Subject: Small crawler for cable ducts and drains

We build inspection sets for duct and drain surveyors: reel, tether and operator's unit. We need a pipeline inspection crawler car to go with them, about 200 a year. Our customers now push cameras in on rods, which stop short on long straight runs.

The car must drive and keep its grip in round pipes of 150 to 178 mm clear bore, wet and silty, against 25 N of drag from the tether. It should do at least 8 m/min and run for an hour at full drag. When the power is cut it must stand still, also on a slope, and it must stop within a second of losing its commands. A dead car is pulled out by the tether with up to 100 N.

It sends back a live picture that shows a joint half a metre ahead in full darkness. Our tether has an 8-pin A-coded M12 plug to IEC 61076-2-101, and its aramid core ends in a shackle. It carries RS-485 commands and a 720-line analogue video pair, but no driving power. The car therefore brings its own energy store, which the operator can change on site with one hand tool.

Launch chambers allow 400 mm of length without the tether's plug. One person carries the set, so keep the car under 2.5 kg. Protection is to be IP65.

This is a middle-priced product. It must be repairable, but it isn't a luxury instrument. We understand that you work as most small-batch equipment makers do: machining, sheet metal, welding and assembly in house, with outside firms for castings, mouldings, extrusions, printed parts, springs, electronics and coatings.

## Design

**What 25 N of drag asks of a light car**

The tether takes 25 N, and I allow 5 N for rolling and seals, so the car needs 30 N of pull. The treads touch the pipe on its flanks, which wedges them. In the 178 bore, a 1.9 kg car on weight alone presses its treads with 18.6 / 0.81 = 23 N. At a friction of 0.6 that holds 14 N, about half of what is needed. Ballast to make up the difference would weigh about 2.2 kg and break the mass limit. The car has to push against the crown of the pipe instead.

**Four wheels below, two sprung rollers above**

Two sprung arms on the lid press idler rollers upward. With 100 mm wheels, 105 mm over their outer faces, the crown lies 129.7 mm above the wheels' lowest point in a 150 bore and 161.8 mm in a 178. A 54 mm arm with a 38 mm roller covers this, from 126.5 mm folded to 163.3 mm raised.

Both arms lean toward the nose, so that both trail when the car is hauled out. If they leaned toward each other, one would run tip first on the way out and lock at a step of 3 mm in the crown of a 178 bore, which could stop a recovery. The price is paid on the way in, as the weak spots below explain. The runs are straight and the pipe guides the wheels, so there is no steering.

Each arm has a double torsion spring of 11 N mm per degree, preloaded by 32 degrees. In the 178 bore the roller presses with 384 N mm / 29.3 mm = 13 N, and in the 150 with 856 / 52.4 = 16 N. The treads then carry (18.6 + 26) / 0.81 = 55 N in the larger bore, so full pull needs a friction of 0.55.

An arm that rose freely would hook into a branch in the crown. Its web therefore lands on two M3 screws, turned out by up to 7.6 mm to suit the bore before a run and locked by nuts. The roller can then rise only about 3 mm over the crown, or less in the largest bore.

**Pull and standstill from a worm drive on each axle**

An in-line gear motor would have to lie across the car, where there are 44 mm between the side plates, or it would need a bevel pair. A worm gear motor lies lengthwise and locks itself, so no brake is needed. One sits at each axle, rated at 0.9 N m. Two give 2 × 0.9 / 0.05 = 36 N against the 30 N needed.

The usual winding idles at 30 rpm on 12 V and stalls at 3.6 N m. A low pack gives 9 V, of which bridge and leads take 0.5 V. At rated torque that leaves 30 × (8.5 / 12 − 0.9 / 3.6) = 14 rpm, or 4.3 m/min. I therefore take a winding 1.6 times as fast at the same gear ratio. It idles at 48 rpm, stalls at 5.8 N m and still turns 48 × (8.5 / 12 − 0.9 / 5.8) = 27 rpm, or 8.3 m/min. It draws 1.6 × 0.55 = 0.88 A at rated torque. The current limit stays at 1.1 A, to spare pack and fuse, and allows 1.15 N m per axle for short peaks.

Each axle is one piece of 420 stainless, 10 mm across, keyed through the gearbox's hollow output. It runs in two 6800 bearings, 57 mm between centres, in bosses on the side plates. These locate the axle; a rigidly bolted gearbox would fight them. Its mount is therefore only a torque arm, whose foot floats in a rubber bush 52 mm from the axle. At peak torque the bush takes 1.15 / 0.052 = 22 N.

**A hull that opens at the sides**

The axles are 95 mm long and the body is 50 mm wide, so a closed tube or extrusion would not let a finished drive in. The hull is a floor, a lid and two end plates, closed by 3 mm side plates that pass over the axles. All are 6061. At 200 a year, flat stock avoids a casting tool. Floor, lid and end plates are milled in two set-ups each, with their edge holes drilled in jigs. The side plates are laser cut and milled inside.

The joints close metal on metal over flange sealant. Twenty M3 screws hold each side, and their threads in the frame are blind. At each axle end a V-ring runs on the boss, with a two-lip seal behind it.

**Arms, wheels and rollers**

Arms and brackets are 1.5 mm 304 sheet, laser cut and folded. Their hinge holes are drilled after folding, because they must line up through both cheeks. The hinge turns on a bronze sleeve between nylon washers. Rollers are turned from PA6; 400 a year don't call for a mould. Wheel centres are turned and milled from 6061. The NBR treads are compression moulded and bonded into a channel in the rim.

**Energy in the belly**

The motors' tails leave 100 mm between them. A 75 mm lithium pack of 11.1 V and 2.2 Ah stands there, low in the car. At rated torque the motors draw 2 × 0.88 × 11.1 = 19.5 W, and lamp, camera and board 2.8 W, so it lasts 24.4 / 22.3 = 1.1 hours. The lid carries the arms and the sides carry the axles, so the pack comes out through a hatch in the floor: six screws and one plug. A printed PA12 cradle guides the pack and leaves room for the cells to swell. The control board stands above it on 33 mm posts.

**Light, picture and leads**

The milled nose holds a 720-line camera above fifteen white LEDs, which run at 0.18 A and 8.8 V, or 1.6 W. Their heat goes through a soft pad into a block on the front plate. The tail carries the M12 socket, the main switch, a vent and the tow eye. All electrical leads stay inside the hull and none crosses a moving joint; they end in plugs, so boards and motors can be exchanged. The controller cuts the motors 0.5 s after the signal is lost.

**Order of assembly and service**

Both drives, the cradle and the board go onto the floor from above. The front plate with its nose follows, then lid and rear plate together. Spring pins hold this frame while the tail's leads are plugged in through the open sides. The sides go on with empty bosses, and the bearings and seals are pressed in from outside. Pack, hatch, arms and wheels come last. Notches under the floor let a side plate be levered off its sealant for repair.

**Check against the brief**

- Bore of 150 to 178 mm: met. 3.2 mm of height is left at 150 and 1.4 mm of reach at 178. The car goes solid at 147.3 mm, so ovality and deposits count against the clear bore.
- Drag of 25 N: missed on wet silt. The drives give 36 N, which leaves 11 N for rolling and seals, but full pull needs a friction of 0.55. Rubber on wet silt rarely reaches that, so the arms need stronger springs, sized from a pull test in a silted pipe, and larger hinges to hold their thicker wire; they also make a dead car harder to drag out. They load the wheels more, so rolling and seals will take more than the 5 N I allowed, and this must be measured in the same test.
- Speed: to be tested. By calculation the car does 8.3 m/min on a low pack while the drives give their 36 N. This holds as long as rolling and seals take no more than 11 N, which the pull test must show.
- Running time: met by calculation only while the pack is new, with 1.1 hours at the same 36 N, which leaves 9% for an ageing pack. At 80% of its capacity it lasts 0.9 hours, so the pack must grow to 2.6 Ah and a full run be timed. The pack allows 24 W for an hour.
- Standing still without power: to be tested. The worms lock, and grip decides the rest.
- Stop on lost commands: set to 0.5 s, to be tested.
- Recovery at 100 N: met for strength, with under 30 MPa in the rear plate at the eye against a yield of about 240. The worms stay locked, so the wheels must slide, which with the old springs takes about 43 N in a 150 bore at a friction of 0.6, and with the stronger ones must stay under 100 N. Three times the old force takes 97 N, too close for a guessed friction. In a 178 bore it puts (18.6 + 3 × 26) / 0.81 = 119 N on the treads, enough for 30 N of pull down to a friction of 0.25; on slicker silt no spring meets both needs. Each axle therefore needs a clutch that slips just above 1.15 N m, so that the wheels turn at about 2 × 1.15 / 0.05 = 46 N. In a 150 bore a step of 3.2 mm in the crown can still prevent it, because the car goes solid.
- Picture at half a metre: to be tested.
- Tether: open. The car has an A-coded 8-pin M12 socket and an eye for the shackle, but the socket holds pins, so the tether's plug must have female contacts. The buyer has yet to confirm this; otherwise the socket must be changed for the female type.
- Change of energy store on site: met, with one hex key.
- Length: met, 338 mm, set by the wheels.
- Mass: to be weighed. The estimate is 1.9 kg and a tally of the pieces comes nearer 2.2 kg; both are under 2.5 kg.
- IP65: to be tested.
- Middle price: not costed; parts and labour must be added up before release.
- Repair: provided for, as boards and motors unplug and the side plates lever off, but to be tried on the first car.

There are four weak spots, and all stay open. An arm that runs tip first locks when a step in the crown tilts the contact into line with the arm: at 19 × (1 − cos 33°) = 3 mm in a 178 bore. In a 150 the car goes solid first, at a step of 3.2 mm. Driving in, both arms run tip first, and a step may turn the car back. On the way out both trail, and only a car that goes solid can be held. The buyer must still say how high the steps in the ducts are; longer arms, which stand flatter, would pass higher ones in a 178, and smaller rollers would leave more height in a 150. Below a bore of about 158 mm the centre of mass lies above the pipe's axis, so the car can creep round on a long run; an inclinometer warns the operator, but nothing rights the car. Its mass must come lower, or it needs a means to turn itself back. The gearbox's hollow output and the motor's faster winding have to be made to order, so the maker must first confirm both. A hard drop on one wheel may bring the small axle bearings close to their static rating; the load must be worked out for a drop height agreed with the buyer, and larger bearings fitted if it is too high.

The model that follows still has the old springs, hinges and pack, and no clutches. I won't release it until these are changed and the weak spots settled.

design.py (build123d, millimetres) builds the pieces and their assembly, and ends with product, the parts list, where each made piece names the folder of its shop programs. Its other words: bodies: what moves as one, the first standing still; joins: how the copies of a body hold; joints: a tree, each at 0 in the pose drawn; flexible: thin and springy; stops: copies that meet at the end of a range; rolls: how it runs on the floor; springs: their two ends; cables: drawn only; order: each copy with the way it comes from, and how far; show: about six seconds of the product at work; comes_out: pulls right out; along: threaded on before the wire is fixed; yearly: how many are made in a year; spec: the ratings, loads, sizes and flows of such a product; drives: what moves each axis; tools: tool points with their payload. Part 1 of 2:

FILE: design.py
"""Pipeline inspection crawler for clear bores of 150 to 178 mm: two driven axles, two sprung top rollers, lamp and camera.

x runs across the car, the nose points to -y, z is up; y = 0 at the front axle.
"""
from math import acos, asin, atan2, cos, degrees, hypot, radians, sin, tan

from build123d import *


# Threads: tap drill and clearance hole (ISO 273 medium, but fine for M2)
CORE = {2: 1.6, 3: 2.5, 4: 3.3}
CLEAR = {2: 2.2, 3: 3.4, 4: 4.5, 5: 5.5}
M3_TAP, M3_DRILL = 5.8, 6.6  # blind M3 holes: depth of thread and of core hole
SHORT_THREAD = (5.3, 6.2)  # the same, down into lid and floor
LEAD_IN = 0.3
CORD_D, CORD_SEAT, CORD_GROOVE = 1.5, 1.15, 2  # O-rings; their seats' depth and width: 23% squeeze, 77% fill, metal on metal beside them

# Chassis
WHEEL_D, WHEEL_W, TRACK, WHEELBASE = 100, 15, 90, 238
AXLE_Z = WHEEL_D / 2
BODY_L, BODY_W, BODY_H = 285, 50, 60
FRONT_Y, BELLY_Z = -20, 28
REAR_Y, TOP_Z = FRONT_Y + BODY_L, BELLY_Z + BODY_H
MID_Y, MID_Z = FRONT_Y + BODY_L / 2, BELLY_Z + BODY_H / 2
SIDE_T, END_R = 3, 2
FRAME_W = BODY_W - 2 * SIDE_T
RAIL_T, SKIN_T, LID_SKIN, END_T, END_WALL = 8, 2, 1.5, 10, 4  # lid, floor and end plates
INNER_L = BODY_L - 2 * END_T
PIN_D, PIN_L, PIN_HOLE, PIN_X, PIN_Z = 3, 8, 4.5, 10, 3  # ISO 8752 spring pins hold the end plates on lid and floor; PIN_Z is from the outer face
PIN_GRIP, SILL_L, SILL_T = 0.04, 7, 5.5  # metal round the pins; on the floor it stays 0.5 under the gearbox
CHANNEL_W, BAY_W, SPINE_W, RIB_W, POCKET_R, RIB_R, FLOOR_R = 26, 38, 12, 7, 3.2, 1.5, 5.2  # pockets in lid and floor
WAIST_W, WAIST_L = 18, 14  # the floor's channel narrows where the torque arms' bushes stand
LUG_W, LUG_H, LUG_THREAD = 25, 15, (12.4, 13.2)  # lugs under the lid hold the stop screws' blind threads
SIDE_POCKET_H, SIDE_POCKET_END, SIDE_SKIN = 40, 18, 1.5  # inside each side plate; it ends this far from the axles
PRY_L, PRY_W, PRY_IN, PRY_H = 14, 6, 1.5, 2  # notches under the floor, to lever a side plate off its sealant
SIDE_SCREWS = 10
SIDE_PITCH = (BODY_L - END_T) / (SIDE_SCREWS - 1)
SCREW_YS = [(k - (SIDE_SCREWS - 1) / 2) * SIDE_PITCH for k in range(SIDE_SCREWS)]  # from the body's middle
SCREW_Z = (BODY_H - RAIL_T) / 2
PRY_AT = [(s * (FRAME_W / 2 + PRY_W / 2 - PRY_IN), k * SIDE_PITCH) for s in (-1, 1) for k in (-3, 3)]
AXLE_YS = (-MID_Y, WHEELBASE - MID_Y)
DOWEL_D, DOWEL_L, DOWEL_IN, DOWEL_SLOT = 3, 8, 5, 4  # ISO 2338 pins under the axles
DOWEL_PILOT, DOWEL_HOLE, DOWEL_SLIP = 2.8, 2.98, 3.03  # drilled; reamed to press; reamed to slip
FRONT_POCKET_W, FRONT_POCKET_Z, FRONT_POCKET_R = 31, (BELLY_Z + SILL_T, 81), 5  # room for the gearbox
GROMMET_HOLE, GROMMET_BORE, GROMMET_D, GROMMET_LIP = 11, 8, 14, 1.5  # the hole lets the camera's plug through

# Battery hatch in the belly
HATCH_L, HATCH_T, HATCH_R, HATCH_PILOT, HATCH_PLAY = 104, 3, 4, 1, 0.2
MOUTH_W, MOUTH_L, MOUTH_LAND = 27.6, 90, 0.6  # the cells have room to swell by 10%, and the side screws' holes stay blind; the land lies between the opening and the O-ring's groove
HATCH_SCREWS = [(x, k * SIDE_PITCH) for x in (-19, 19) for k in (-1, 0, 1)]

# Tail: (x, z, thread) of each panel part; all stay inside the wheels' outline
SWITCH_AT, TETHER_AT, VENT_AT, EYE_AT = (-10, 72, 12), (10, 72, 12), (14, 55, 6), (0, 45, 5)
PANEL_PLAY, SPANNER_D, BEZEL_D = 0.2, 18.5, 18  # the holes' clearance; room for the spanner on the large nuts; their parts' flanges
SWITCH_L, TETHER_BACK, TETHER_FLANGE, TETHER_NOSE, CAP_THREAD = 21, 12, 2.5, 12.5, 8  # the socket is an M12 x 1 to IEC 61076-2-101
VENT_D, VENT_STUD, EYE_SHANK = 12, 8, 12
EYE_SEAL = (10, 5.7, 1)  # bonded seal for M5: outside, bore and thickness

# Nose: heights are above the floor, depths from the flange's back
NOSE_W, NOSE_Z, NOSE_DEPTH, NOSE_R, NOSE_BEVEL, NOSE_EDGE = 31, (33, 84), 18.5, 4, 7, 0.5
FLANGE_W, FLANGE_Z, FLANGE_T, FLANGE_R = FRAME_W, (33, 86), 3, 3
NOSE_SCREWS = [(x, z) for x in (-18.5, 18.5) for z in (37.5, 79.5)]
OPENING_W, OPENING_Z, OPENING_R = 24, (37.5, 57), 3.5
NOSE_WALL, WINDOW_T, WINDOW_SEAT, WINDOW_TOP, WINDOW_PLAY = 2, 2, 15.5, 59.5, 0.2
ROOM_W, ROOM_Z = NOSE_W - 2 * NOSE_WALL, (NOSE_Z[0] + NOSE_WALL, NOSE_Z[1] - NOSE_WALL)
LAMP_SEAT, LAMP_TOP, LAMP_PLAY, PCB_T = 12, 66.5, 0.4, 1.6
LAMP_SCREWS = [(x, 62.5) for x in (-9, 9)]
LED_COLUMNS, LED_ROWS, LED_PITCH = 5, 3, (3.75, 5.25)
LED_Z = sum(OPENING_Z) / 2
LAMP_SOCKET_Z = 56  # on the board's back
SINK_TOP, SINK_PLAY, SINK_PAD, SINK_GAP = 50.5, 0.1, (24, 14, 1), 0.8  # a block on the front plate locates the nose and cools the lamp through a soft pad
SINK_H = LAMP_SEAT - PCB_T - SINK_GAP
CAMERA_Z, CAMERA_SEAT, CAMERA_PCB = 73, 8, (20, 12, 1.2)
CAMERA_SCREWS = [(x, CAMERA_Z) for x in (-7.5, 7.5)]
LENS_D, LENS_L, LENS_BORE, GLASS_T, GLASS_SEAT, PORT_D = 8, 8, 8.2, 1, 17.3, 5  # camera port
M2_TAP, M2_DRILL = 4.5, 5.2

# Wheel
RIM_D, RIM_BORE, WEB_T, DISH_R = 94, 84, 3, 2
RIM_BEVEL = 1.5  # on the outer flange: the metal stays 2.4 from the wall of a 150 bore
HUB_D, HUB_IN, HUB_OUT = 18, -6, 7  # the hub's ends, from the wheel's middle
SPOKE_HOLES, SPOKE_HOLE_D, SPOKE_CIRCLE, SPOKE_PHASE, SPOKE_EDGE = 5, 21, 51, -7.5, 0.5
GROOVE_D, GROOVE_W = 89, 11  # channel for the tread
TREAD_R = 2
SEAT_D, SEAT_FLAT, SEAT_PLAY = 8, 3.2, 0.04
CAP_BORE, CAP_FLOOR = 10, 3  # recess for the end screw
END_WASHER = (9.6, 4.3, 1.6)  # outside, bore and thickness
HUB_SHIM = (14, 8.15, 1)  # DIN 988; it spreads the axle's shoulder over the hub
AXLE_TURN = (77.5, 64.5)  # where the flats of the front and rear axle stand

# Drive: a 4632 worm gear motor with a hollow output rides on each axle, which is one piece from wheel to wheel
GEARBOX_W, GEARBOX_L, GEARBOX_H, GEARBOX_NOSE = 22, 46, 32, 15
GEARBOX_HOLES = [(y, z) for y in (-9, 24) for z in (-9, 9)]  # JGY-370 pattern, 33 x 18
CAN_D, CAN_L, CAN_Z, ENCODER_L = 24.4, 31, 3.8, 7
HOLLOW_D, HOLLOW_L, HOLLOW_PLAY, HOLLOW_BUSH = 15, 24, 0.03, 19  # the output's bore is F7
KEY_W, KEY_L, KEY_IN, KEY_OUT = 3, 16, 1.8, 1.4  # DIN 6885 A; the keyway's depth in axle and output
# The gearbox's mount is only a torque arm, whose slotted foot floats in a rubber bush between floor and washer: 0.3 MPa at peak torque
MOUNT_HOLES, MOUNT_EAR, MOUNT_RIB_Z = GEARBOX_HOLES[2:], 4, -2.5
MOUNT_FOLD, MOUNT_RELIEF, MOUNT_SCREW, MOUNT_SLOT, MOUNT_TAB = (30, 44), 1.5, (15.4, 52), (7.2, 6.4), (12.4, 58.5)
BUSH_D, BUSH_NECK, BUSH_LIP, BUSH_H = 12, 6, 1.5, 4  # the last is its height as fitted
MOUNT_WASHER = (BUSH_D, 4.3, 1)  # ISO 7093 M4
SHOULDER_D, SHOULDER_L, SHOULDER_HEAD, SHOULDER_THREAD = 4, BUSH_H + MOUNT_WASHER[2], 6, 4.5
BEARING_D, BEARING_BORE, BEARING_W = 19, 10, 5  # 6800-2RS; the lip seal has the same sizes
BOSS_D, BOSS_T, BOSS_NOSE_D, BOSS_L = 32, 8.5, 28, 12.5  # the V-ring runs on the nose's end face
SPIGOT_D, SPIGOT_L, SPIGOT_PLAY, BOSS_THROAT, BOSS_CIRCLE = 18, 2.8, 0.04, 16, 25
BEARING_SEAT, CLIP_D, CLIP_GROOVE, CLIP_T = 1, 20, 1.1, 1  # groove to DIN 472 for a bore of 19
CLIP_BORE = 15  # the lugs point outward, so that they clear the turning inner ring
SEAL_PRESS, SEAL_LIP = 0.2, 0.5  # ISO 6194: the seal's rubber is over size outside, and under size at the lips
V_RING_D, V_RING_BODY, V_RING_L, V_RING_GRIP = 24, 3.4, 4.5, 0.8  # V-18A as fitted, from 5.5 long: it turns with the hub and keeps silt off the seal
JOURNAL_D, BEARING_GRIP = 9.95, 0.005  # hardened under the seal's lips, and eased so that the bearing passes; k5 in the bearing
SNAP_GROOVE, SNAP_RING, SNAP_PLAY = (9.5, 0.9), (12.1, 0.8), 0.15  # diameter and width, for a snap ring SW 10; its gap to gearbox or bearing
BEARING_X = BODY_W / 2 + BEARING_SEAT
SNAP_XS = (HOLLOW_L / 2 + SNAP_PLAY, BEARING_X - SNAP_PLAY - SNAP_RING[1])  # the rings' inner faces
JOURNAL_X, JOURNAL_END = BEARING_X + BEARING_W + 0.5, TRACK / 2 + HUB_IN - HUB_SHIM[2]
FLAT_X, AXLE_END = JOURNAL_END + HUB_SHIM[2] / 2, TRACK / 2 + CAP_FLOOR - 0.3
END_TAP, END_DRILL = 10, 11.5

# Arms: y along the arm from its hinge, z across it toward the web
SHEET_T, BEND_R = 1.5, 1.5
HINGE_YS, HINGE_H = (42, 220.5), 8  # both arms lean toward the nose, to trail when the car is hauled out; the hinge's height is above the bracket's base
HINGE_Z = TOP_Z + SHEET_T + HINGE_H
ARM_L, ARM_W, ARM_UP = 54, 28, 60
WEB_Z, WEB_Y, CHEEK_BACK, TIP_R = 9.5, (-7, 30), -7, 5
HEEL_AT, HEEL_R, CHEEK_FROM = (-8.5, -3.5), 6.5, 8  # the heel's land stands on the bracket at the full rise
TAB_W, FOLD_GAP = 12, 0.5  # a tab inside the channel stops the folded arm on the bracket, with the roller this far off the lid
BRACKET_W, BRACKET_Y, EAR_R = 34, (-18.5, 33.5), 6
# The web's lower end lands on the two heel screws, whose nuts lock them and clamp the bracket. Right down, they let the arm rise fully;
# they are turned out, by 7.6 for a 150 bore, until the roller can rise only 3 over the crown, so that it cannot hook in a branch
STOP_SCREWS, TOE_SCREWS = [(x, -11) for x in (-9, 9)], [(x, 28.5) for x in (-10.5, 10.5)]
STOP_L, STOP_HEAD = 16, 3
HINGE_HOLE, AXLE_HOLE = 5.2, 6.1
FORK_PLAY = 0.3  # sleeve and roller slip into their forks with this, and the nuts then draw the forks shut
PIVOT_D, PIVOT_PLAY, THRUST_D, THRUST_T, THRUST_BORE = 8, 0.06, 11, 1.1, 7.85  # the washers grip the sleeve, and leave 0.5 for the folds' scatter
SLEEVE_L = BRACKET_W - 2 * SHEET_T - FORK_PLAY
WIRE_D, COIL_D, COIL_PITCH, COIL_TURNS, COIL_START, BRIDGE_R = 1.7, 13.6, 1.8, 5, 1.2, 3.4  # 11 N mm a degree
# 0.35 N m with the arm up and 0.9 folded (1050 MPa with the coil's curvature, 60% of the wire's strength): 13 to 17 N on the crown
FOOT_LEG, ARM_LEG, SPRING_PRELOAD = 27, 25, 32
ARBOR = (10.5, 8.1, 24.2)  # outside, bore and length: a tenth under the inside of the wound coils
ROLLER_D, ROLLER_W, ROLLER_R, ROLLER_CROWN = 38, 22, 5, 0.6
ARM_DOWN = degrees(asin((TOP_Z + FOLD_GAP + ROLLER_D / 2 - HINGE_Z) / ARM_L))
ROLLER_BEARING_D, ROLLER_BEARING_BORE, ROLLER_BEARING_W = 19, 8, 6  # 698-2RS
SHIELD_D, SHIELD_SUNK = 16.5, 0.3  # its seals lie below the rings' faces
ROLLER_SEAT, ROLLER_THROAT = 18.9, 17  # the nylon grips the bearings by 0.1
ROLLER_COLLAR_D, ROLLER_COLLAR_L = 11, (ARM_W - 2 * SHEET_T - FORK_PLAY - ROLLER_W) / 2

# Battery and control board, in the middle of the body
PACK_W, PACK_L, PACK_H, PACK_R, PACK_Y = 25, 75, 34, 2, -5.5  # three flat cells on edge; the lead's slack lies behind them
PAD_T, PAD_GAP, PAD_L, PAD_W = 2, 1.4, 60, 14  # the pads grip the cells' edges, and leave free the faces that swell
PACK_Z = BELLY_Z + HATCH_PILOT + PAD_GAP
CRADLE_T, CRADLE_PLAY, CRADLE_FOOT = 1.5, 0.4, (41, 87, 2)
CRADLE_FRONT, CRADLE_STOP, CRADLE_SLOT = -32, 16, 19  # where its walls begin; widths of the front stop and of the slot for the lead
CRADLE_GUIDE = 5  # ledges this wide guide the pack at its upper and rear edges, which do not swell
POSTS = [(x, y) for x in (-17, 17) for y in (-39.5, 39.5)]
POST_L, POST_STUD, POST_AF = 33, 6, 5.5
RAIL_Z = BELLY_Z + RAIL_T
BOARD_Z = RAIL_Z + CRADLE_FOOT[2] + POST_L
BOARD_W, BOARD_L, BOARD_R, BOARD_HOLE = 41, 112, 2, 3.2
JST = {"PH": (2, 1.95, 7.6, 4.8), "XH": (2.5, 2.45, 7, 6.1), "GH": (1.25, 2.25, 4.1, 4.25)}  # pitch, end, length, height
PLUG_OUT, PLUG_GRIP = 2, 0.04
# kind, ways, x, and the board's end (-1 front, 1 rear)
SOCKETS = {"panel": ("XH", 2, -16, 1), "rear motor": ("PH", 6, -4.3, 1), "link": ("PH", 7, 11.6, 1),
           "lamp": ("PH", 2, -15, -1), "front motor": ("PH", 6, 0, -1), "camera": ("PH", 4, 14.5, -1)}  # their leads pass beside and between the lid's front lugs
BATTERY_SOCKET_Y = 42  # under the board, facing the hatch

DOWN, UP = (Align.CENTER, Align.CENTER, Align.MAX), (Align.CENTER, Align.CENTER, Align.MIN)


def bore(d, depth):
    """A hole that goes down from each current place."""
    Cylinder(d / 2, depth, align=DOWN, mode=Mode.SUBTRACT)


def tapped(size, depth=M3_TAP, drilled=M3_DRILL):
    """A blind thread at each current place, with its core hole."""
    bore(size, depth)
    bore(CORE[size], drilled)


def facing(origin, normal):
    return Location(Plane(origin, z_dir=normal))


def panel(width, span, radius):
    """A rounded rectangle, centred in x, from span[0] to span[1] in y."""
    with BuildSketch(mode=Mode.PRIVATE) as sketch:
        with Locations((0, sum(span) / 2)):
            RectangleRounded(width, span[1] - span[0], radius)
    return sketch.sketch


def bevelled(width, span, bevel, radius):
    """A panel whose upper corners are cut off at 45 degrees."""
    with BuildSketch(mode=Mode.PRIVATE) as sketch:
        with Locations((0, sum(span) / 2)):
            Rectangle(width, span[1] - span[0])
        chamfer(sketch.vertices().group_by(Axis.Y)[-1], bevel)
        fillet(sketch.vertices(), radius)
    return sketch.sketch


def flatted(d, flat):
    """A round with one flat, which faces +x."""
    with BuildSketch(mode=Mode.PRIVATE) as sketch:
        Circle(d / 2)
        with Locations((flat, 0)):
            Rectangle(d, d, align=(Align.MIN, Align.CENTER), mode=Mode.SUBTRACT)
    return sketch.sketch


def section(*points):
    """Half a section, as (diameter, z) corners, to revolve about Z."""
    with BuildSketch(Plane.XZ, mode=Mode.PRIVATE) as sketch:
        with BuildLine():
            Polyline([(d / 2, z) for d, z in points], close=True)
        make_face()
    return sketch.sketch


def ring(outside, inside, length, lead=0):
    with BuildPart() as part:
        Cylinder(outside / 2, length, align=UP)
        Cylinder(inside / 2, length, align=UP, mode=Mode.SUBTRACT)
        if lead:
            chamfer([e for e in part.edges().filter_by(GeomType.CIRCLE) if e.radius > outside / 2 - 0.01], lead)
    return part.part


# ---------------------------------------------------------------- body
def side_screw_places():
    return [(y, s * SCREW_Z) for y in SCREW_YS for s in (-1, 1)]


def boss_screw_places():
    """On a side plate; one screw of each boss points to the middle of the car."""
    return [(y + way * BOSS_CIRCLE / 2 * cos(radians(a)), AXLE_Z - MID_Z + BOSS_CIRCLE / 2 * sin(radians(a)))
            for y, way in zip(AXLE_YS, (1, -1)) for a in (0, 120, 240)]


def side_pocket():
    with BuildSketch(mode=Mode.PRIVATE) as sketch:
        with Locations((sum(AXLE_YS) / 2, 0)):
            RectangleRounded(WHEELBASE - 2 * SIDE_POCKET_END, SIDE_POCKET_H, FLOOR_R)
    return sketch.sketch


def make_left_side_plate():
    """Outer face on z = 0."""
    with BuildPart() as part:
        with BuildSketch():
            RectangleRounded(BODY_L, BODY_H, END_R)
            with Locations(*side_screw_places(), *boss_screw_places()):
                Circle(CLEAR[3] / 2, mode=Mode.SUBTRACT)
            with Locations(*[(y, AXLE_Z - MID_Z) for y in AXLE_YS]):
                Circle(SPIGOT_D / 2, mode=Mode.SUBTRACT)
            with Locations((AXLE_YS[0], -SCREW_Z)):
                Circle(DOWEL_SLIP / 2, mode=Mode.SUBTRACT)
            with Locations((AXLE_YS[1], -SCREW_Z)):
                SlotOverall(DOWEL_SLOT, DOWEL_SLIP, mode=Mode.SUBTRACT)
        extrude(amount=SIDE_T)
        extrude(Pos(0, 0, SIDE_SKIN) * side_pocket(), SIDE_T, mode=Mode.SUBTRACT)
    return part.part


def make_right_side_plate():
    left = make_left_side_plate()
    with BuildPart() as part:
        mirror(left, about=Plane.YZ)
    return part.part


def rail_holes():
    """Mouth and outward direction of the side screws' threads in lid and floor."""
    return [((s * FRAME_W / 2, y, RAIL_T / 2), (s, 0, 0)) for s in (-1, 1) for y in SCREW_YS[1:-1]]


def dowel_holes():
    return [((s * FRAME_W / 2, y, RAIL_T / 2), (s, 0, 0)) for s in (-1, 1) for y in AXLE_YS]


def pin_holes():
    """In the ends of lid and floor."""
    return [((x, s * INNER_L / 2, PIN_Z), (0, s, 0)) for s in (-1, 1) for x in (-PIN_X, PIN_X)]


def mount_screw_places():
    return [(way * MOUNT_SCREW[0], axle + way * MOUNT_SCREW[1]) for axle, way in zip(AXLE_YS, (1, -1))]


def on_lid(screws):
    """The places of these screws of both brackets."""
    return [(x, hinge - y - MID_Y) for hinge in HINGE_YS for x, y in screws]


def floor_wells(end):
    """The floor's channel, in three lengths between the two waists; it runs out to this far from the middle."""
    (_, front), (_, rear) = mount_screw_places()
    half = WAIST_L / 2
    return [panel(CHANNEL_W, span, FLOOR_R) for span in ((-end, front - half), (front + half, rear - half), (rear + half, end))]


def floor_waist():
    return panel(WAIST_W, (SILL_L - INNER_L / 2, INNER_L / 2 - SILL_L), FLOOR_R)


def mouth(grown=0):
    """The battery's opening in the floor."""
    return panel(MOUTH_W + 2 * grown, (-MOUTH_L / 2 - grown, MOUTH_L / 2 + grown), POCKET_R + grown)


def pry_notches():
    with BuildSketch(mode=Mode.PRIVATE) as sketch:
        with Locations(*PRY_AT):
            SlotOverall(PRY_L, PRY_W, rotation=90)
    return sketch.sketch


def make_floor():
    """Outer face on z = 0."""
    with BuildPart() as part:
        Box(FRAME_W, INNER_L, RAIL_T, align=UP)
        for well in floor_wells(BODY_L / 2):
            extrude(Pos(0, 0, SILL_T) * well, RAIL_T, mode=Mode.SUBTRACT)
        for well in (*floor_wells(INNER_L / 2 - SILL_L), floor_waist()):
            extrude(Pos(0, 0, SKIN_T) * well, RAIL_T, mode=Mode.SUBTRACT)
        extrude(mouth(), RAIL_T, mode=Mode.SUBTRACT)
        extrude(pry_notches(), PRY_H, mode=Mode.SUBTRACT)
        with Locations(*[facing(*hole) for hole in rail_holes()], *[facing((x, y, 0), (0, 0, -1)) for x, y in HATCH_SCREWS]):
            tapped(3)
        with Locations(*[facing(*hole) for hole in dowel_holes()]):
            bore(DOWEL_HOLE, DOWEL_IN)
            bore(DOWEL_PILOT, DOWEL_IN + 0.6)
        with Locations(*[facing(*hole) for hole in pin_holes()]):
            bore(PIN_D, PIN_HOLE)
        with Locations(*[(x, y, RAIL_T) for x, y in mount_screw_places() + POSTS]):
            tapped(3, *SHORT_THREAD)
    return part.part


def hatch_outline():
    return panel(FRAME_W, (-HATCH_L / 2, HATCH_L / 2), HATCH_R)


def make_hatch():
    """The face that lies on the floor is z = 0; the pilot stands on it."""
    with BuildPart() as part:
        extrude(hatch_outline(), -HATCH_T)
        extrude(mouth(-HATCH_PLAY), HATCH_PILOT)
        chamfer(part.edges().group_by(Axis.Z)[-1], LEAD_IN)
        extrude(mouth(MOUTH_LAND + CORD_GROOVE) - mouth(MOUTH_LAND), CORD_SEAT, dir=(0, 0, -1), mode=Mode.SUBTRACT)
        with Locations(*HATCH_SCREWS):
            bore(CLEAR[3], HATCH_T)
    return part.part


def make_hatch_seal():
    """A round O-ring, as it lies in the hatch's groove."""
    path = mouth(MOUTH_LAND + CORD_GROOVE / 2).wire()
    with BuildPart() as part:
        with BuildSketch(Plane(path @ 0, z_dir=path % 0)):
            Circle(CORD_D / 2)
        sweep(path=path)
    return part.part


def lid_pockets():
    """Pockets between the ribs that take the bracket screws, with a bay between each two side screws."""
    # Taken from the rear bracket; the front one uses the same ribs, with stop and toe screws exchanged
    first, second = (on_lid(screws)[-1][1] for screws in (STOP_SCREWS, TOE_SCREWS))
    half = RIB_W / 2
    with BuildSketch(mode=Mode.PRIVATE) as sketch:
        Rectangle(CHANNEL_W, 2 * (second - half))
        for a, b in zip(SCREW_YS[2:-3], SCREW_YS[3:-2]):
            a, b = max(a, -second) + half, min(b, second) - half
            with Locations((0, (a + b) / 2)):
                Rectangle(BAY_W, b - a)
        fillet([v for v in sketch.vertices() if abs(v.X) > BAY_W / 2 - 0.01], POCKET_R)
        fillet([v for v in sketch.vertices() if abs(abs(v.X) - CHANNEL_W / 2) < 0.01], RIB_R)
        for a, b in ((SCREW_YS[-3] + half, SCREW_YS[-2] - half), (first + half, INNER_L / 2 - SILL_L)):
            with Locations((0, (a + b) / 2), (0, -(a + b) / 2)):
                RectangleRounded(BAY_W, b - a, POCKET_R)
    return sketch.sketch


def lid_spine():
    """The ribs are cut through between the bracket screws, to keep the top light."""
    return panel(SPINE_W, (SILL_L - INNER_L / 2, INNER_L / 2 - SILL_L), POCKET_R)


def lid_lugs():
    """A bar across each pair of stop screws; the spine parts it in two."""
    with BuildSketch(mode=Mode.PRIVATE) as sketch:
        with Locations(*[(0, y) for _, y in on_lid(STOP_SCREWS[:1])]):
            Rectangle(LUG_W, RIB_W)
    return sketch.sketch


def make_lid():
    """Outer face on z = 0."""
    with BuildPart() as part:
        Box(FRAME_W, INNER_L, RAIL_T, align=UP)
        extrude(lid_lugs(), LUG_H)
        extrude(Pos(0, 0, LID_SKIN) * lid_pockets(), RAIL_T, mode=Mode.SUBTRACT)
        extrude(Pos(0, 0, LID_SKIN) * lid_spine(), LUG_H, mode=Mode.SUBTRACT)
        with Locations(*[facing(*hole) for hole in rail_holes()]):
            tapped(3)
        with Locations(*[facing(*hole) for hole in pin_holes()]):
            bore(PIN_D, PIN_HOLE)
        for screws, depths in ((TOE_SCREWS, SHORT_THREAD), (STOP_SCREWS, LUG_THREAD)):
            with Locations(*[facing((x, y, 0), (0, 0, -1)) for x, y in on_lid(screws)]):
                tapped(3, *depths)
    return part.part


def corner_holes():
    """Mouth and outward direction of the side screws' threads in an end plate."""
    return [((s * FRAME_W / 2, y, END_T / 2), (s, 0, 0)) for s in (-1, 1) for y in (-SCREW_Z, SCREW_Z)]


def end_pin_places():
    return [(x, s * (BODY_H / 2 - PIN_Z)) for s in (-1, 1) for x in (-PIN_X, PIN_X)]


def end_blank(part):
    """Outer face on z = 0, y upward from the body's middle."""
    Box(FRAME_W, BODY_H, END_T, align=UP)
    fillet(part.edges().group_by(Axis.Z)[0].filter_by(Axis.X), END_R)
    with Locations(*[(x, y, END_T) for x, y in end_pin_places()]):
        bore(PIN_D, PIN_HOLE)
    with Locations(*[facing(*hole) for hole in corner_holes()]):
        tapped(3)


def front_pocket():
    return panel(FRONT_POCKET_W, [z - MID_Z for z in FRONT_POCKET_Z], FRONT_POCKET_R)


def lamp_sink():
    return panel(ROOM_W - 2 * SINK_PLAY, (ROOM_Z[0] + SINK_PLAY - MID_Z, SINK_TOP - MID_Z), POCKET_R)


def make_front_plate():
    with BuildPart() as part:
        end_blank(part)
        extrude(lamp_sink(), -SINK_H)
        chamfer(part.edges().group_by(Axis.Z)[0], LEAD_IN)
        extrude(Pos(0, 0, END_WALL) * front_pocket(), END_T, mode=Mode.SUBTRACT)
        with Locations((0, CAMERA_Z - MID_Z, END_WALL)):
            bore(GROMMET_HOLE, END_WALL)
        with Locations(*[facing((x, z - MID_Z, 0), (0, 0, -1)) for x, z in NOSE_SCREWS]):
            tapped(3)
    return part.part


def tail_holes():
    return [(x, z - MID_Z, d + PANEL_PLAY) for x, z, d in (SWITCH_AT, TETHER_AT, VENT_AT, EYE_AT)]


def tail_seats():
    """Recesses for the O-rings under the flanges of switch, socket and vent."""
    return [(x, z - MID_Z, d + 2 * CORD_GROOVE) for x, z, d in (SWITCH_AT, TETHER_AT, VENT_AT)]


def make_rear_plate():
    with BuildPart() as part:
        end_blank(part)
        with Locations((0, 0, END_WALL)):
            Box(FRAME_W, BODY_H - 2 * RAIL_T, END_T, align=UP, mode=Mode.SUBTRACT)
        with Locations(*[(x, y, END_T) for x, y, _ in tail_holes()[:2]]):
            bore(SPANNER_D, END_T - END_WALL)
        for x, y, d in tail_holes():
            with Locations((x, y, END_WALL)):
                bore(d, END_WALL)
        for x, y, d in tail_seats():
            with Locations(facing((x, y, 0), (0, 0, -1))):
                bore(d, CORD_SEAT)
    return part.part


# ---------------------------------------------------------------- nose
def nose_rooms():
    """Outline and floor of the pockets for camera, lamp board and window."""
    return [(bevelled(ROOM_W, ROOM_Z, NOSE_BEVEL - NOSE_WALL * (2 - 2 ** 0.5), POCKET_R), CAMERA_SEAT),
            (panel(ROOM_W, (ROOM_Z[0], LAMP_TOP), POCKET_R), LAMP_SEAT),
            (panel(ROOM_W, (ROOM_Z[0], WINDOW_TOP), POCKET_R), WINDOW_SEAT)]


def make_nose_housing():
    """The flange's back on z = 0; y is the height above the floor."""
    with BuildPart() as part:
        extrude(panel(FLANGE_W, FLANGE_Z, FLANGE_R), FLANGE_T)
        extrude(bevelled(NOSE_W, NOSE_Z, NOSE_BEVEL, NOSE_R), NOSE_DEPTH)
        for outline, depth in nose_rooms():
            extrude(outline, depth, mode=Mode.SUBTRACT)
        extrude(panel(OPENING_W, OPENING_Z, OPENING_R), NOSE_DEPTH, mode=Mode.SUBTRACT)
        chamfer(part.edges().group_by(Axis.Z)[-1], NOSE_EDGE)
        with Locations(facing((0, CAMERA_Z, 0), (0, 0, -1))):
            bore(LENS_BORE, GLASS_SEAT)
            bore(PORT_D, NOSE_DEPTH)
        with Locations(*[(x, z, FLANGE_T) for x, z in NOSE_SCREWS]):
            bore(CLEAR[3], FLANGE_T)
        for places, seat in ((LAMP_SCREWS, LAMP_SEAT), (CAMERA_SCREWS, CAMERA_SEAT)):
            with Locations(*[facing((x, z, seat), (0, 0, -1)) for x, z in places]):
                tapped(2, M2_TAP, M2_DRILL)
    return part.part


def make_gap_pad():
    with BuildPart() as part:
        Box(*SINK_PAD)
    return part.part


def make_window():
    with BuildPart() as part:
        extrude(panel(ROOM_W - 2 * WINDOW_PLAY, (ROOM_Z[0] + WINDOW_PLAY, WINDOW_TOP - WINDOW_PLAY), POCKET_R), WINDOW_T)
    return part.part


def make_lamp_board():
    with BuildPart() as part:
        with BuildSketch():
            add(panel(ROOM_W - 2 * LAMP_PLAY, (ROOM_Z[0] + LAMP_PLAY, LAMP_TOP - LAMP_PLAY), POCKET_R))
            with Locations(*LAMP_SCREWS):
                Circle(CLEAR[2] / 2, mode=Mode.SUBTRACT)
        extrude(amount=PCB_T)
    return part.part


def make_camera():
    """The board's front on z = 0, the lens toward +z."""
    with BuildPart() as part:
        Box(*CAMERA_PCB, align=DOWN)
        Box(8, 8, 3, align=DOWN)
        Cylinder(LENS_D / 2, LENS_L, align=UP)
        with Locations((0, 0, LENS_L)):
            bore(3, 0.5)
        with Locations(*[(x, 0, 0) for x, _ in CAMERA_SCREWS]):
            bore(CLEAR[2], CAMERA_PCB[2])
    return part.part


def make_camera_glass():
    with BuildPart() as part:
        Cylinder(LENS_D / 2, GLASS_T, align=UP)
    return part.part


def make_grommet():
    with BuildPart() as part:
        revolve(section((GROMMET_BORE, -GROMMET_LIP), (GROMMET_D - 2, -GROMMET_LIP), (GROMMET_D, 0), (GROMMET_HOLE, 0),
                        (GROMMET_HOLE, END_WALL), (GROMMET_D, END_WALL), (GROMMET_D - 2, END_WALL + GROMMET_LIP),
                        (GROMMET_BORE, END_WALL + GROMMET_LIP)), Axis.Z)
    return part.part


# ---------------------------------------------------------------- wheels and drives
def make_wheel_centre():
    """The outer side is toward +z."""
    half = WHEEL_W / 2
    with BuildPart() as part:
        revolve(section((0, HUB_IN), (HUB_D, HUB_IN), (HUB_D, -WEB_T / 2), (RIM_BORE, -WEB_T / 2), (RIM_BORE, -half), (RIM_D, -half),
                        (RIM_D, -GROOVE_W / 2), (GROOVE_D, -GROOVE_W / 2), (GROOVE_D, GROOVE_W / 2), (RIM_D, GROOVE_W / 2),
                        (RIM_D, half - RIM_BEVEL), (RIM_D - 2 * RIM_BEVEL, half), (RIM_BORE, half), (RIM_BORE, WEB_T / 2), (HUB_D, WEB_T / 2),
                        (HUB_D, HUB_OUT), (0, HUB_OUT)), Axis.Z)
        fillet([e for e in part.edges().filter_by(GeomType.CIRCLE) if abs(abs(e.center().Z) - WEB_T / 2) < 0.01], DISH_R)
        with PolarLocations(SPOKE_CIRCLE / 2, SPOKE_HOLES, SPOKE_PHASE):
            Cylinder(SPOKE_HOLE_D / 2, WHEEL_W, mode=Mode.SUBTRACT)
        chamfer([e for e in part.edges().filter_by(GeomType.CIRCLE) if abs(e.radius - SPOKE_HOLE_D / 2) < 0.01], SPOKE_EDGE)
        with Locations((0, 0, HUB_OUT)):
            bore(CAP_BORE, HUB_OUT - CAP_FLOOR)
        extrude(flatted(SEAT_D, SEAT_FLAT), half, both=True, mode=Mode.SUBTRACT)
        sunk = SEAT_D + 2 * LEAD_IN
        revolve(section((0, HUB_IN), (sunk, HUB_IN), (0, HUB_IN + sunk / 2)), Axis.Z, mode=Mode.SUBTRACT)
    return part.part


def make_tread():
    half = WHEEL_W / 2
    with BuildPart() as part:
        revolve(section((RIM_D, -half), (WHEEL_D, -half), (WHEEL_D, half), (RIM_D, half), (RIM_D, GROOVE_W / 2),
                        (GROOVE_D, GROOVE_W / 2), (GROOVE_D, -GROOVE_W / 2), (RIM_D, -GROOVE_W / 2)), Axis.Z)
        fillet(part.edges().filter_by(GeomType.CIRCLE).group_by(SortBy.RADIUS)[-1], TREAD_R)
    return part.part


def make_wheel_washer():
    return ring(*END_WASHER)


def axle_seat(stock=0):
    """(diameter, z) from the axle's end to the shoulder for the hub's shim."""
    seat, c = SEAT_D - SEAT_PLAY + stock, LEAD_IN
    return [(seat - 4 * c, AXLE_END), (seat, AXLE_END - 2 * c), (seat, JOURNAL_END)]


def axle_journal(stock=0):
    """(diameter, z) from that shoulder, over the seal's journal, up to the diameter that bearings and gearbox sit on."""
    return [(JOURNAL_D - 2 * LEAD_IN, JOURNAL_END), (JOURNAL_D + stock, JOURNAL_END - 0.7), (JOURNAL_D + stock, JOURNAL_X),
            (BEARING_BORE + BEARING_GRIP + stock, JOURNAL_X - LEAD_IN)]


def snap_grooves():
    """The middle of each groove."""
    return sorted(s * (x + SNAP_RING[1] / 2) for s in (-1, 1) for x in SNAP_XS)


def key_outline():
    """On the keyway's floor."""
    with BuildSketch(mode=Mode.PRIVATE) as sketch:
        SlotOverall(KEY_L, KEY_W, rotation=90)
    return Plane.YZ.offset(BEARING_BORE / 2 - KEY_IN) * sketch.sketch


def make_axle():
    """Along Z, about its middle; keyway and flats toward +x."""
    half = axle_seat() + axle_journal()
    with BuildPart() as part:
        revolve(section((0, AXLE_END), *half, *[(d, -z) for d, z in half[::-1]], (0, -AXLE_END)), Axis.Z)
        for z in snap_grooves():
            revolve(section(*[(d, z + s * SNAP_GROOVE[1] / 2) for d, s in ((SNAP_GROOVE[0], -1), (BEARING_D, -1), (BEARING_D, 1), (SNAP_GROOVE[0], 1))]),
                    Axis.Z, mode=Mode.SUBTRACT)
        extrude(key_outline(), KEY_W, mode=Mode.SUBTRACT)
        with Locations(*[(SEAT_FLAT - SEAT_PLAY / 2, 0, s * (FLAT_X + AXLE_END) / 2) for s in (-1, 1)]):
            Box(SEAT_D, SEAT_D, AXLE_END - FLAT_X, align=(Align.MIN, Align.CENTER, Align.CENTER), mode=Mode.SUBTRACT)
        with Locations(*[facing((0, 0, s * AXLE_END), (0, 0, s)) for s in (-1, 1)]):
            tapped(4, END_TAP, END_DRILL)
    return part.part


def make_key():
    """As it lies in the axle."""
    with BuildPart() as part:
        extrude(key_outline(), KEY_W)
    return part.part


def make_snap_ring():
    with BuildPart() as part:
        with BuildSketch():
            Circle(SNAP_RING[0] / 2)
            Circle(SNAP_GROOVE[0] / 2, mode=Mode.SUBTRACT)
            with Locations((SNAP_RING[0] / 2, 0)):
                Rectangle(6, 2, mode=Mode.SUBTRACT)
        extrude(amount=SNAP_RING[1])
    return part.part


def make_bearing_boss():
    """The face that lies on the side plate is z = 0."""
    spigot, clip, c = SPIGOT_D - SPIGOT_PLAY, BEARING_SEAT + BEARING_W, LEAD_IN
    with BuildPart() as part:
        revolve(section((BOSS_THROAT, -SPIGOT_L), (spigot - 2 * c, -SPIGOT_L), (spigot, c - SPIGOT_L), (spigot, 0), (BOSS_D - 2 * c, 0),
                        (BOSS_D, c), (BOSS_D, BOSS_T - c), (BOSS_D - 2 * c, BOSS_T), (BOSS_NOSE_D, BOSS_T), (BOSS_NOSE_D, BOSS_L - c),
                        (BOSS_NOSE_D - 2 * c, BOSS_L), (BEARING_D + 2 * c, BOSS_L), (BEARING_D, BOSS_L - 0.7), (BEARING_D, clip + CLIP_GROOVE),
                        (CLIP_D, clip + CLIP_GROOVE), (CLIP_D, clip), (BEARING_D, clip), (BEARING_D, BEARING_SEAT),
                        (BOSS_THROAT, BEARING_SEAT)), Axis.Z)
        with Locations(Location((0, 0, 0), (180, 0, 0))), PolarLocations(BOSS_CIRCLE / 2, 3):
            tapped(3)
    return part.part


def make_circlip():
    with BuildPart() as part:
        with BuildSketch():
            Circle(CLIP_D / 2)
            Circle(CLIP_BORE / 2, mode=Mode.SUBTRACT)
            with PolarLocations((CLIP_BORE + BEARING_D) / 4, 2, -18, 72):
                Circle(0.5, mode=Mode.SUBTRACT)
            with Locations((CLIP_D / 2, 0)):
                Rectangle(6, 2.6, mode=Mode.SUBTRACT)
        extrude(amount=CLIP_T)
    return part.part


def make_lip_seal():
    """The main lip looks outward, toward the water; grease lies between the two lips and fills the room up to the V-ring."""
    outside, lip = BEARING_D + SEAL_PRESS, BEARING_BORE - SEAL_LIP
    with BuildPart() as part:
        revolve(section((outside, 0.3), (outside, BEARING_W), (17, BEARING_W), (17, 1.2), (13, 1.2), (13, 4.2), (10.8, 4.2), (lip, 3.4), (lip, 3),
                        (11.2, 1.5), (lip + 0.2, 0.5), (lip + 0.2, 0.1), (11.6, 0), (BEARING_D - 0.6, 0)), Axis.Z)
    return part.part


def make_v_ring():
    """The face that its lip presses on is z = 0."""
    bore_d, front, tip = HUB_D - V_RING_GRIP, V_RING_L - V_RING_BODY, V_RING_D - 0.6
    with BuildPart() as part:
        revolve(section((bore_d, front), (tip, -0.15), (V_RING_D, 0.35), (bore_d + 1.6, front + 0.4), (V_RING_D, front + 0.8),
                        (V_RING_D - 2, V_RING_L), (bore_d, V_RING_L)), Axis.Z)
    return part.part


def make_gear_motor():
    """Gearbox, can and encoder; the output's axis is X."""
    back = GEARBOX_L - GEARBOX_NOSE
    with BuildPart() as part:
        with BuildSketch(Plane.YZ):
            with Locations((GEARBOX_L / 2 - GEARBOX_NOSE, 0)):
                RectangleRounded(GEARBOX_L, GEARBOX_H, 2.5)
        extrude(amount=GEARBOX_W / 2, both=True)
        with Locations((0, GEARBOX_L / 2 - GEARBOX_NOSE, 0)):
            with Locations((-GEARBOX_W / 2, 0, 0)):
                Box(1, GEARBOX_L - 18, GEARBOX_H - 6, mode=Mode.SUBTRACT)
        Cylinder(HOLLOW_BUSH / 2, HOLLOW_L - 1, rotation=(0, 90, 0))
        with Locations(facing((0, back, CAN_Z), (0, 1, 0))):
            Cylinder(CAN_D / 2, CAN_L - 2, align=UP)
            Cylinder(CAN_D / 2 - 0.6, CAN_L, align=UP)
            Cylinder(4, CAN_L + 1, align=UP)
            with Locations((0, 0, CAN_L + 1)):
                Cylinder(CAN_D / 2 - 0.6, PCB_T, align=UP)
                Cylinder(7, ENCODER_L - 1, align=UP)
        with Locations((0, back + CAN_L + 2, CAN_Z + CAN_D / 2 - 1)):
            Box(10, 4, 5)
        Cylinder(HOLLOW_D / 2 + 0.02, HOLLOW_L, rotation=(0, 90, 0), mode=Mode.SUBTRACT)
        with Locations(*[facing((GEARBOX_W / 2, y, z), (1, 0, 0)) for y, z in GEARBOX_HOLES]):
            bore(3, 6)
    return part.part


def make_output_shaft():
    """Hollow, along Z; the keyway toward +x."""
    with BuildPart() as part:
        Cylinder(HOLLOW_D / 2, HOLLOW_L)
        Cylinder((BEARING_BORE + HOLLOW_PLAY) / 2, HOLLOW_L, mode=Mode.SUBTRACT)
        chamfer(part.edges().filter_by(GeomType.CIRCLE), LEAD_IN)
        Box(BEARING_BORE / 2 + KEY_OUT, KEY_W + HOLLOW_PLAY, HOLLOW_L, align=(Align.MIN, Align.CENTER, Align.CENTER), mode=Mode.SUBTRACT)
    return part.part


FOOT_Z = RAIL_Z - AXLE_Z + (BUSH_H - SHEET_T) / 2  # the underside of the mount's foot, from the axle
FOLD_AT = (GEARBOX_W / 2 + SHEET_T + BEND_R, FOOT_Z + SHEET_T + BEND_R)  # x and z of its bend's axis


def mount_web():
    """Seen along the axle, which is the origin; the rib passes under the motor's can."""
    (y, low), (_, high), (start, end), fold = *MOUNT_HOLES, MOUNT_FOLD, FOLD_AT[1]
    relief = [(start - MOUNT_RELIEF, low - MOUNT_EAR), (start - MOUNT_RELIEF, fold + MOUNT_RELIEF / 2), (start, fold + MOUNT_RELIEF / 2), (start, fold)]
    with BuildSketch(mode=Mode.PRIVATE) as sketch:
        with BuildLine():
            Polyline((y - MOUNT_EAR, low - MOUNT_EAR), *relief, (end, fold), (end, MOUNT_RIB_Z), (start, MOUNT_RIB_Z), (start, high + MOUNT_EAR),
                     (y - MOUNT_EAR, high + MOUNT_EAR), close=True)
        make_face()
        fillet([v for v in sketch.vertices() if v.X < y or v.Y > fold + MOUNT_RELIEF], BEND_R)
        with Locations(*MOUNT_HOLES):
            Circle(CLEAR[3] / 2, mode=Mode.SUBTRACT)
    return sketch.sketch


def mount_foot():
    """Seen from above: a strip beside the bend, and the tab with the slot."""
    (start, end), (width, tip), x = MOUNT_FOLD, MOUNT_TAB, MOUNT_SCREW[0]
    with BuildSketch(mode=Mode.PRIVATE) as sketch:
        with BuildLine():
            Polyline((FOLD_AT[0], start), (x + width / 2, start), (x + width / 2, tip), (x - width / 2, tip), (x - width / 2, end + MOUNT_RELIEF),
                     (FOLD_AT[0], end + MOUNT_RELIEF), close=True)
        make_face()
        fillet(sketch.vertices().group_by(Axis.Y)[-1], BEND_R)
        with Locations(MOUNT_SCREW):
            SlotOverall(*MOUNT_SLOT, rotation=90, mode=Mode.SUBTRACT)
    return sketch.sketch


def make_motor_mount():
    """The axle is the X axis."""
    with BuildPart() as part:
        with BuildSketch(Plane.XZ.offset(-MOUNT_FOLD[0])):
            with Locations(FOLD_AT):
                Circle(BEND_R + SHEET_T)
                Circle(BEND_R, mode=Mode.SUBTRACT)
                Rectangle(BEND_R + SHEET_T, BEND_R + SHEET_T, align=(Align.MAX, Align.MAX), mode=Mode.INTERSECT)
        extrude(amount=MOUNT_FOLD[1] - MOUNT_FOLD[0], dir=(0, 1, 0))
        extrude(Plane.YZ.offset(GEARBOX_W / 2) * mount_web(), SHEET_T, dir=(1, 0, 0))
        extrude(Pos(0, 0, FOOT_Z) * mount_foot(), SHEET_T, dir=(0, 0, 1))
    return part.part


def make_mount_bush():
    """About its middle; floor and washer squeeze each lip by a sixth."""
    half = SHEET_T / 2
    with BuildPart() as part:
        revolve(section((SHOULDER_D, -half - BUSH_LIP), (BUSH_D, -half - BUSH_LIP), (BUSH_D, -half), (BUSH_NECK, -half), (BUSH_NECK, half),
                        (BUSH_D, half), (BUSH_D, half + BUSH_LIP), (SHOULDER_D, half + BUSH_LIP)), Axis.Z)
    return part.part


# ---------------------------------------------------------------- arms
def on_arm(y, z, angle):
    """A point that is given beside the hinge, level with the lid, as it lies on an arm at that angle."""
    a = radians(angle)
    return y * cos(a) + z * sin(a), z * cos(a) - y * sin(a)


def tangent_point(point, radius, side):
    """Where a line from the point touches a circle about the origin."""
    a = atan2(point[1], point[0]) + side * acos(radius / hypot(*point))
    return radius * cos(a), radius * sin(a)


def cheek_outline():
    """One cheek of the arm, up to where the bend begins."""
    top = WEB_Z - SHEET_T - BEND_R
    heel = [on_arm(y, -HINGE_H, ARM_UP) for y in HEEL_AT]
    edge = (CHEEK_FROM, CHEEK_BACK)
    start, end = tangent_point(heel[1], HEEL_R, 1), tangent_point(edge, HEEL_R, -1)
    with BuildSketch(mode=Mode.PRIVATE) as sketch:
        with BuildLine():
            Polyline(end, edge, (ARM_L + TIP_R, CHEEK_BACK), (ARM_L + TIP_R, top), (WEB_Y[0], top), *heel, start)
            RadiusArc(start, end, -HEEL_R)
        make_face()
        fillet(sketch.vertices().group_by(Axis.X)[-1], TIP_R)
    return sketch.sketch

def channel_back(width, top, sign):
    """Section of a channel's web with its two bends; the legs go toward sign * y."""
    reach = SHEET_T + BEND_R
    with BuildSketch(mode=Mode.PRIVATE) as sketch:
        with Locations((0, top + sign * width / 2)):
            RectangleRounded(width, width, reach)
            RectangleRounded(width - 2 * SHEET_T, width - 2 * SHEET_T, BEND_R, mode=Mode.SUBTRACT)
        with Locations((0, top + sign * reach / 2)):
            Rectangle(width, reach, mode=Mode.INTERSECT)
    return sketch.sketch


TAB_FOLD = (WEB_Y[1], WEB_Z - SHEET_T - BEND_R)  # y and z of the axis of the tab's bend
TAB_L = on_arm(*TAB_FOLD, -ARM_DOWN)[1] + HINGE_H
STOP_H = on_arm(WEB_Y[0], WEB_Z - SHEET_T, -ARM_UP)[1] + HINGE_H  # the top of the stop screws, above the bracket


def tab_section():
    """The tab and its bend; it stands upright when the arm is folded."""
    radii = BEND_R, BEND_R + SHEET_T
    corner = lambda r, down: Vector(TAB_FOLD) + Vector(on_arm(r, -down, ARM_DOWN))
    with BuildSketch(mode=Mode.PRIVATE) as sketch:
        with BuildLine():
            inner, outer = (CenterArc(TAB_FOLD, r, -ARM_DOWN, 90 + ARM_DOWN) for r in radii)
            Line(inner @ 1, outer @ 1)
            Polyline(inner @ 0, *[corner(r, TAB_L) for r in radii], outer @ 0)
        make_face()
    return sketch.sketch


def make_arm():
    """The hinge is the X axis."""
    with BuildPart() as part:
        extrude(Plane.XZ.offset(-WEB_Y[1]) * channel_back(ARM_W, WEB_Z, -1), WEB_Y[1] - WEB_Y[0], dir=(0, -1, 0))
        for x in (-ARM_W / 2, ARM_W / 2 - SHEET_T):
            extrude(Plane.YZ.offset(x) * cheek_outline(), SHEET_T, dir=(1, 0, 0))
        extrude(Plane.YZ * tab_section(), TAB_W / 2, both=True)
        for y, d in ((0, PIVOT_D), (ARM_L, AXLE_HOLE)):
            with Locations(facing((ARM_W / 2, y, 0), (1, 0, 0))):
                bore(d, ARM_W)
    return part.part


def ear_outline():
    """One ear of the bracket above its bend, about the hinge."""
    foot = BEND_R - HINGE_H
    front, back = (BRACKET_Y[0], foot), (BRACKET_Y[1], foot)
    a, b = tangent_point(front, EAR_R, -1), tangent_point(back, EAR_R, 1)
    with BuildSketch(mode=Mode.PRIVATE) as sketch:
        with BuildLine():
            Polyline(a, front, back, b)
            RadiusArc(b, a, -EAR_R)
        make_face()
    return sketch.sketch


def make_hinge_bracket():
    """The underside on z = 0, below the hinge."""
    hinge = SHEET_T + HINGE_H
    with BuildPart() as part:
        extrude(Plane.XZ.offset(-BRACKET_Y[1]) * channel_back(BRACKET_W, 0, 1), BRACKET_Y[1] - BRACKET_Y[0], dir=(0, -1, 0))
        for x in (-BRACKET_W / 2, BRACKET_W / 2 - SHEET_T):
            extrude(Pos(x, 0, hinge) * (Plane.YZ * ear_outline()), SHEET_T, dir=(1, 0, 0))
        with Locations(facing((BRACKET_W / 2, 0, hinge), (1, 0, 0))):
            bore(HINGE_HOLE, BRACKET_W)
        with Locations(*[(x, y, SHEET_T) for x, y in STOP_SCREWS + TOE_SCREWS]):
            bore(CLEAR[3], SHEET_T)
    return part.part


def make_hinge_sleeve():
    return ring(PIVOT_D - PIVOT_PLAY, HINGE_HOLE, SLEEVE_L, LEAD_IN)


def make_thrust_washer():
    """Pressed on the sleeve's end; the chamfer leads it between the ears."""
    with BuildPart() as part:
        revolve(section((THRUST_BORE, 0), (THRUST_D, 0), (THRUST_D, THRUST_T - LEAD_IN), (THRUST_D - 2 * LEAD_IN, THRUST_T), (THRUST_BORE, THRUST_T)), Axis.Z)
    return part.part


def make_spring_arbor():
    return ring(*ARBOR, LEAD_IN)


FOOT_SLOPE = -degrees(asin((HINGE_H - WIRE_D / 2 - COIL_D / 2) / FOOT_LEG))
LEG_SLOPE = ARM_UP + degrees(asin((WEB_Z - SHEET_T - WIRE_D / 2 - COIL_D / 2) / ARM_LEG))
COIL_ANGLE = 360 * COIL_TURNS + 180 + FOOT_SLOPE - LEG_SLOPE
COIL_END = COIL_START + COIL_PITCH * COIL_ANGLE / 360


def spring_point(x, slope, side, along):
    """On a leg that leaves the coil at that slope; side is 1 above the hinge and -1 below it."""
    y, z = on_arm(along, side * COIL_D / 2, -slope)
    return Vector(x, y, z)


def two_arcs(start, leaving, end, arriving):
    """Two arcs that join two points smoothly, along the given directions."""
    chord, both, bend = end - start, leaving + arriving, 2 * (1 - leaving.dot(arriving))
    reach = ((chord.dot(both) ** 2 + bend * chord.dot(chord)) ** 0.5 - chord.dot(both)) / bend
    joint = (start + end + (leaving - arriving) * reach) / 2
    return [Edge.make_tangent_arc(start, leaving, joint), Edge.make_tangent_arc(joint, chord - both * reach, end)]


def spring_path(steps=32):
    """The wire's centre line, from one end through a coil, the bridge and the other coil."""
    halves = []
    for side in (-1, 1):
        coil = lambda k: spring_point(side * (COIL_START + (COIL_END - COIL_START) * k / steps), FOOT_SLOPE - COIL_ANGLE * k / steps, -1, 0)
        tip = spring_point(side * COIL_START, FOOT_SLOPE, -1, FOOT_LEG)
        knee, bridge = (spring_point(side * x, LEG_SLOPE, 1, along) for x, along in ((COIL_END, ARM_LEG - BRIDGE_R), (COIL_END - BRIDGE_R, ARM_LEG)))
        ways = [coil(0) - tip, *[coil(k + 0.01) - coil(k - 0.01) for k in range(1, steps)], knee - coil(steps)]
        stations = [(coil(k), way.normalized()) for k, way in enumerate(ways)]
        halves.append([Edge.make_line(tip, coil(0)), *[arc for a, b in zip(stations, stations[1:]) for arc in two_arcs(*a, *b)],
                       Edge.make_line(coil(steps), knee), Edge.make_tangent_arc(knee, stations[-1][1], bridge)])
    left, right = halves
    return Wire([*left, Edge.make_line(left[-1] @ 1, right[-1] @ 1), *right[::-1]])


def make_torsion_spring():
    """Two coils about X; their inner ends lie side by side on the bracket, and the bridge between their outer ends in the arm's web."""
    path = spring_path()
    with BuildPart() as part:
        with BuildSketch(Plane(path @ 0, z_dir=path % 0)):
            Circle(WIRE_D / 2)
        sweep(path=path, clean=False)
    return part.part


def make_roller():
    half, seat = ROLLER_W / 2, ROLLER_W / 2 - ROLLER_BEARING_W
    r, rim, c = ROLLER_SEAT / 2, ROLLER_D / 2, LEAD_IN
    with BuildPart() as part:
        with BuildSketch(Plane.XZ) as sketch:
            with BuildLine():
                Polyline((rim - 2 * ROLLER_CROWN, half), (r + c, half), (r, half - c), (r, seat), (ROLLER_THROAT / 2, seat), (ROLLER_THROAT / 2, -seat),
                         (r, -seat), (r, c - half), (r + c, -half), (rim - 2 * ROLLER_CROWN, -half))
                ThreePointArc((rim - 2 * ROLLER_CROWN, -half), (rim, 0), (rim - 2 * ROLLER_CROWN, half))
            make_face()
            fillet(sketch.vertices().group_by(Axis.X)[-1], ROLLER_R)
        revolve(axis=Axis.Z)
    return part.part


def make_roller_bearing_outer():
    """The outer ring with its two seals."""
    with BuildPart() as part:
        add(ring(ROLLER_BEARING_D, 11.6, ROLLER_BEARING_W, LEAD_IN))
        with Locations((0, 0, SHIELD_SUNK), (0, 0, ROLLER_BEARING_W)):
            bore(SHIELD_D, SHIELD_SUNK)
    return part.part


def collar_profile():
    """(diameter, z) from the roller's middle to the cheek."""
    seat, half, c = ROLLER_BEARING_BORE + BEARING_GRIP, ROLLER_W / 2, LEAD_IN
    return [(seat - 2 * c, 0), (seat, c), (seat, half), (ROLLER_COLLAR_D, half), (ROLLER_COLLAR_D, half + ROLLER_COLLAR_L - 2 * c),
            (ROLLER_COLLAR_D - 4 * c, half + ROLLER_COLLAR_L)]


def make_roller_collar():
    """A top hat, pressed into its bearing; the two meet in the middle and lead the bolt through."""
    with BuildPart() as part:
        revolve(section((AXLE_HOLE, 0), *collar_profile(), (AXLE_HOLE, ROLLER_W / 2 + ROLLER_COLLAR_L)), Axis.Z)
    return part.part


# ---------------------------------------------------------------- battery and electrics
def make_battery_pack():
    """It stands on z = 0."""
    with BuildPart() as part:
        Box(PACK_W, PACK_L, PACK_H, align=UP)
        fillet(part.edges(), PACK_R)
    return part.part


def make_battery_cradle():
    """A cage over the floor's opening, which takes the pack from below; its feet stand on z = 0."""
    high, wide = PACK_Z + PACK_H + PAD_GAP - RAIL_Z, MOUTH_W + 2 * CRADLE_T
    front, back = PACK_Y - PACK_L / 2 - CRADLE_PLAY, PACK_Y + PACK_L / 2 + CRADLE_PLAY
    aft = (Align.CENTER, Align.MIN, Align.MIN)
    with BuildPart() as part:
        with BuildSketch():
            RectangleRounded(*CRADLE_FOOT[:2], 2)
            Rectangle(MOUTH_W, CRADLE_FOOT[1], mode=Mode.SUBTRACT)
            with Locations(*POSTS):
                Circle(CLEAR[3] / 2, mode=Mode.SUBTRACT)
        extrude(amount=CRADLE_FOOT[2])
        with Locations((0, CRADLE_FRONT, 0)):
            Box(wide, back + CRADLE_T - CRADLE_FRONT, high + CRADLE_T, align=aft)
        with Locations((0, front - CRADLE_T, high / 2)):
            Box(CRADLE_STOP, PACK_L, high / 2 + CRADLE_T, align=aft)
        with Locations((0, front, 0)):
            Box(PACK_W + 2 * CRADLE_PLAY, back - front, high, align=aft, mode=Mode.SUBTRACT)
            Box(MOUTH_W, back - front - CRADLE_GUIDE, high - CRADLE_GUIDE, align=aft, mode=Mode.SUBTRACT)
            Box(CRADLE_SLOT, back - front + CRADLE_T, high, align=aft, mode=Mode.SUBTRACT)
    return part.part


def make_battery_pad():
    with BuildPart() as part:
        with BuildSketch():
            RectangleRounded(PAD_W, PAD_L, 1)
        extrude(amount=PAD_T)
    return part.part


def make_standoff():
    with BuildPart() as part:
        with BuildSketch():
            RegularPolygon(POST_AF / 2, 6, major_radius=False)
        extrude(amount=POST_L)
        Cylinder(1.5, POST_STUD, align=DOWN)
        with Locations((0, 0, POST_L)):
            bore(3, 7)
    return part.part


def make_control_board():
    with BuildPart() as part:
        with BuildSketch():
            RectangleRounded(BOARD_W, BOARD_L, BOARD_R)
            with Locations(*POSTS):
                Circle(BOARD_HOLE / 2, mode=Mode.SUBTRACT)
        extrude(amount=PCB_T)
    return part.part


def plug_body(kind, ways, mode, grip=0):
    """What goes into a JST socket, with the rib that keys it."""
    pitch, end, length, height = JST[kind]
    with Locations((0, 0, height / 2)):
        Box(pitch * (ways - 1) + 2 * end - 1.4 + grip, length - 1.2, height - 1.4 + grip, align=(Align.CENTER, Align.MAX, Align.CENTER), mode=mode)
    with Locations((0, 0, height / 2)):
        Box(pitch, length / 2, height / 2, align=(Align.CENTER, Align.MAX, Align.MIN), mode=mode)
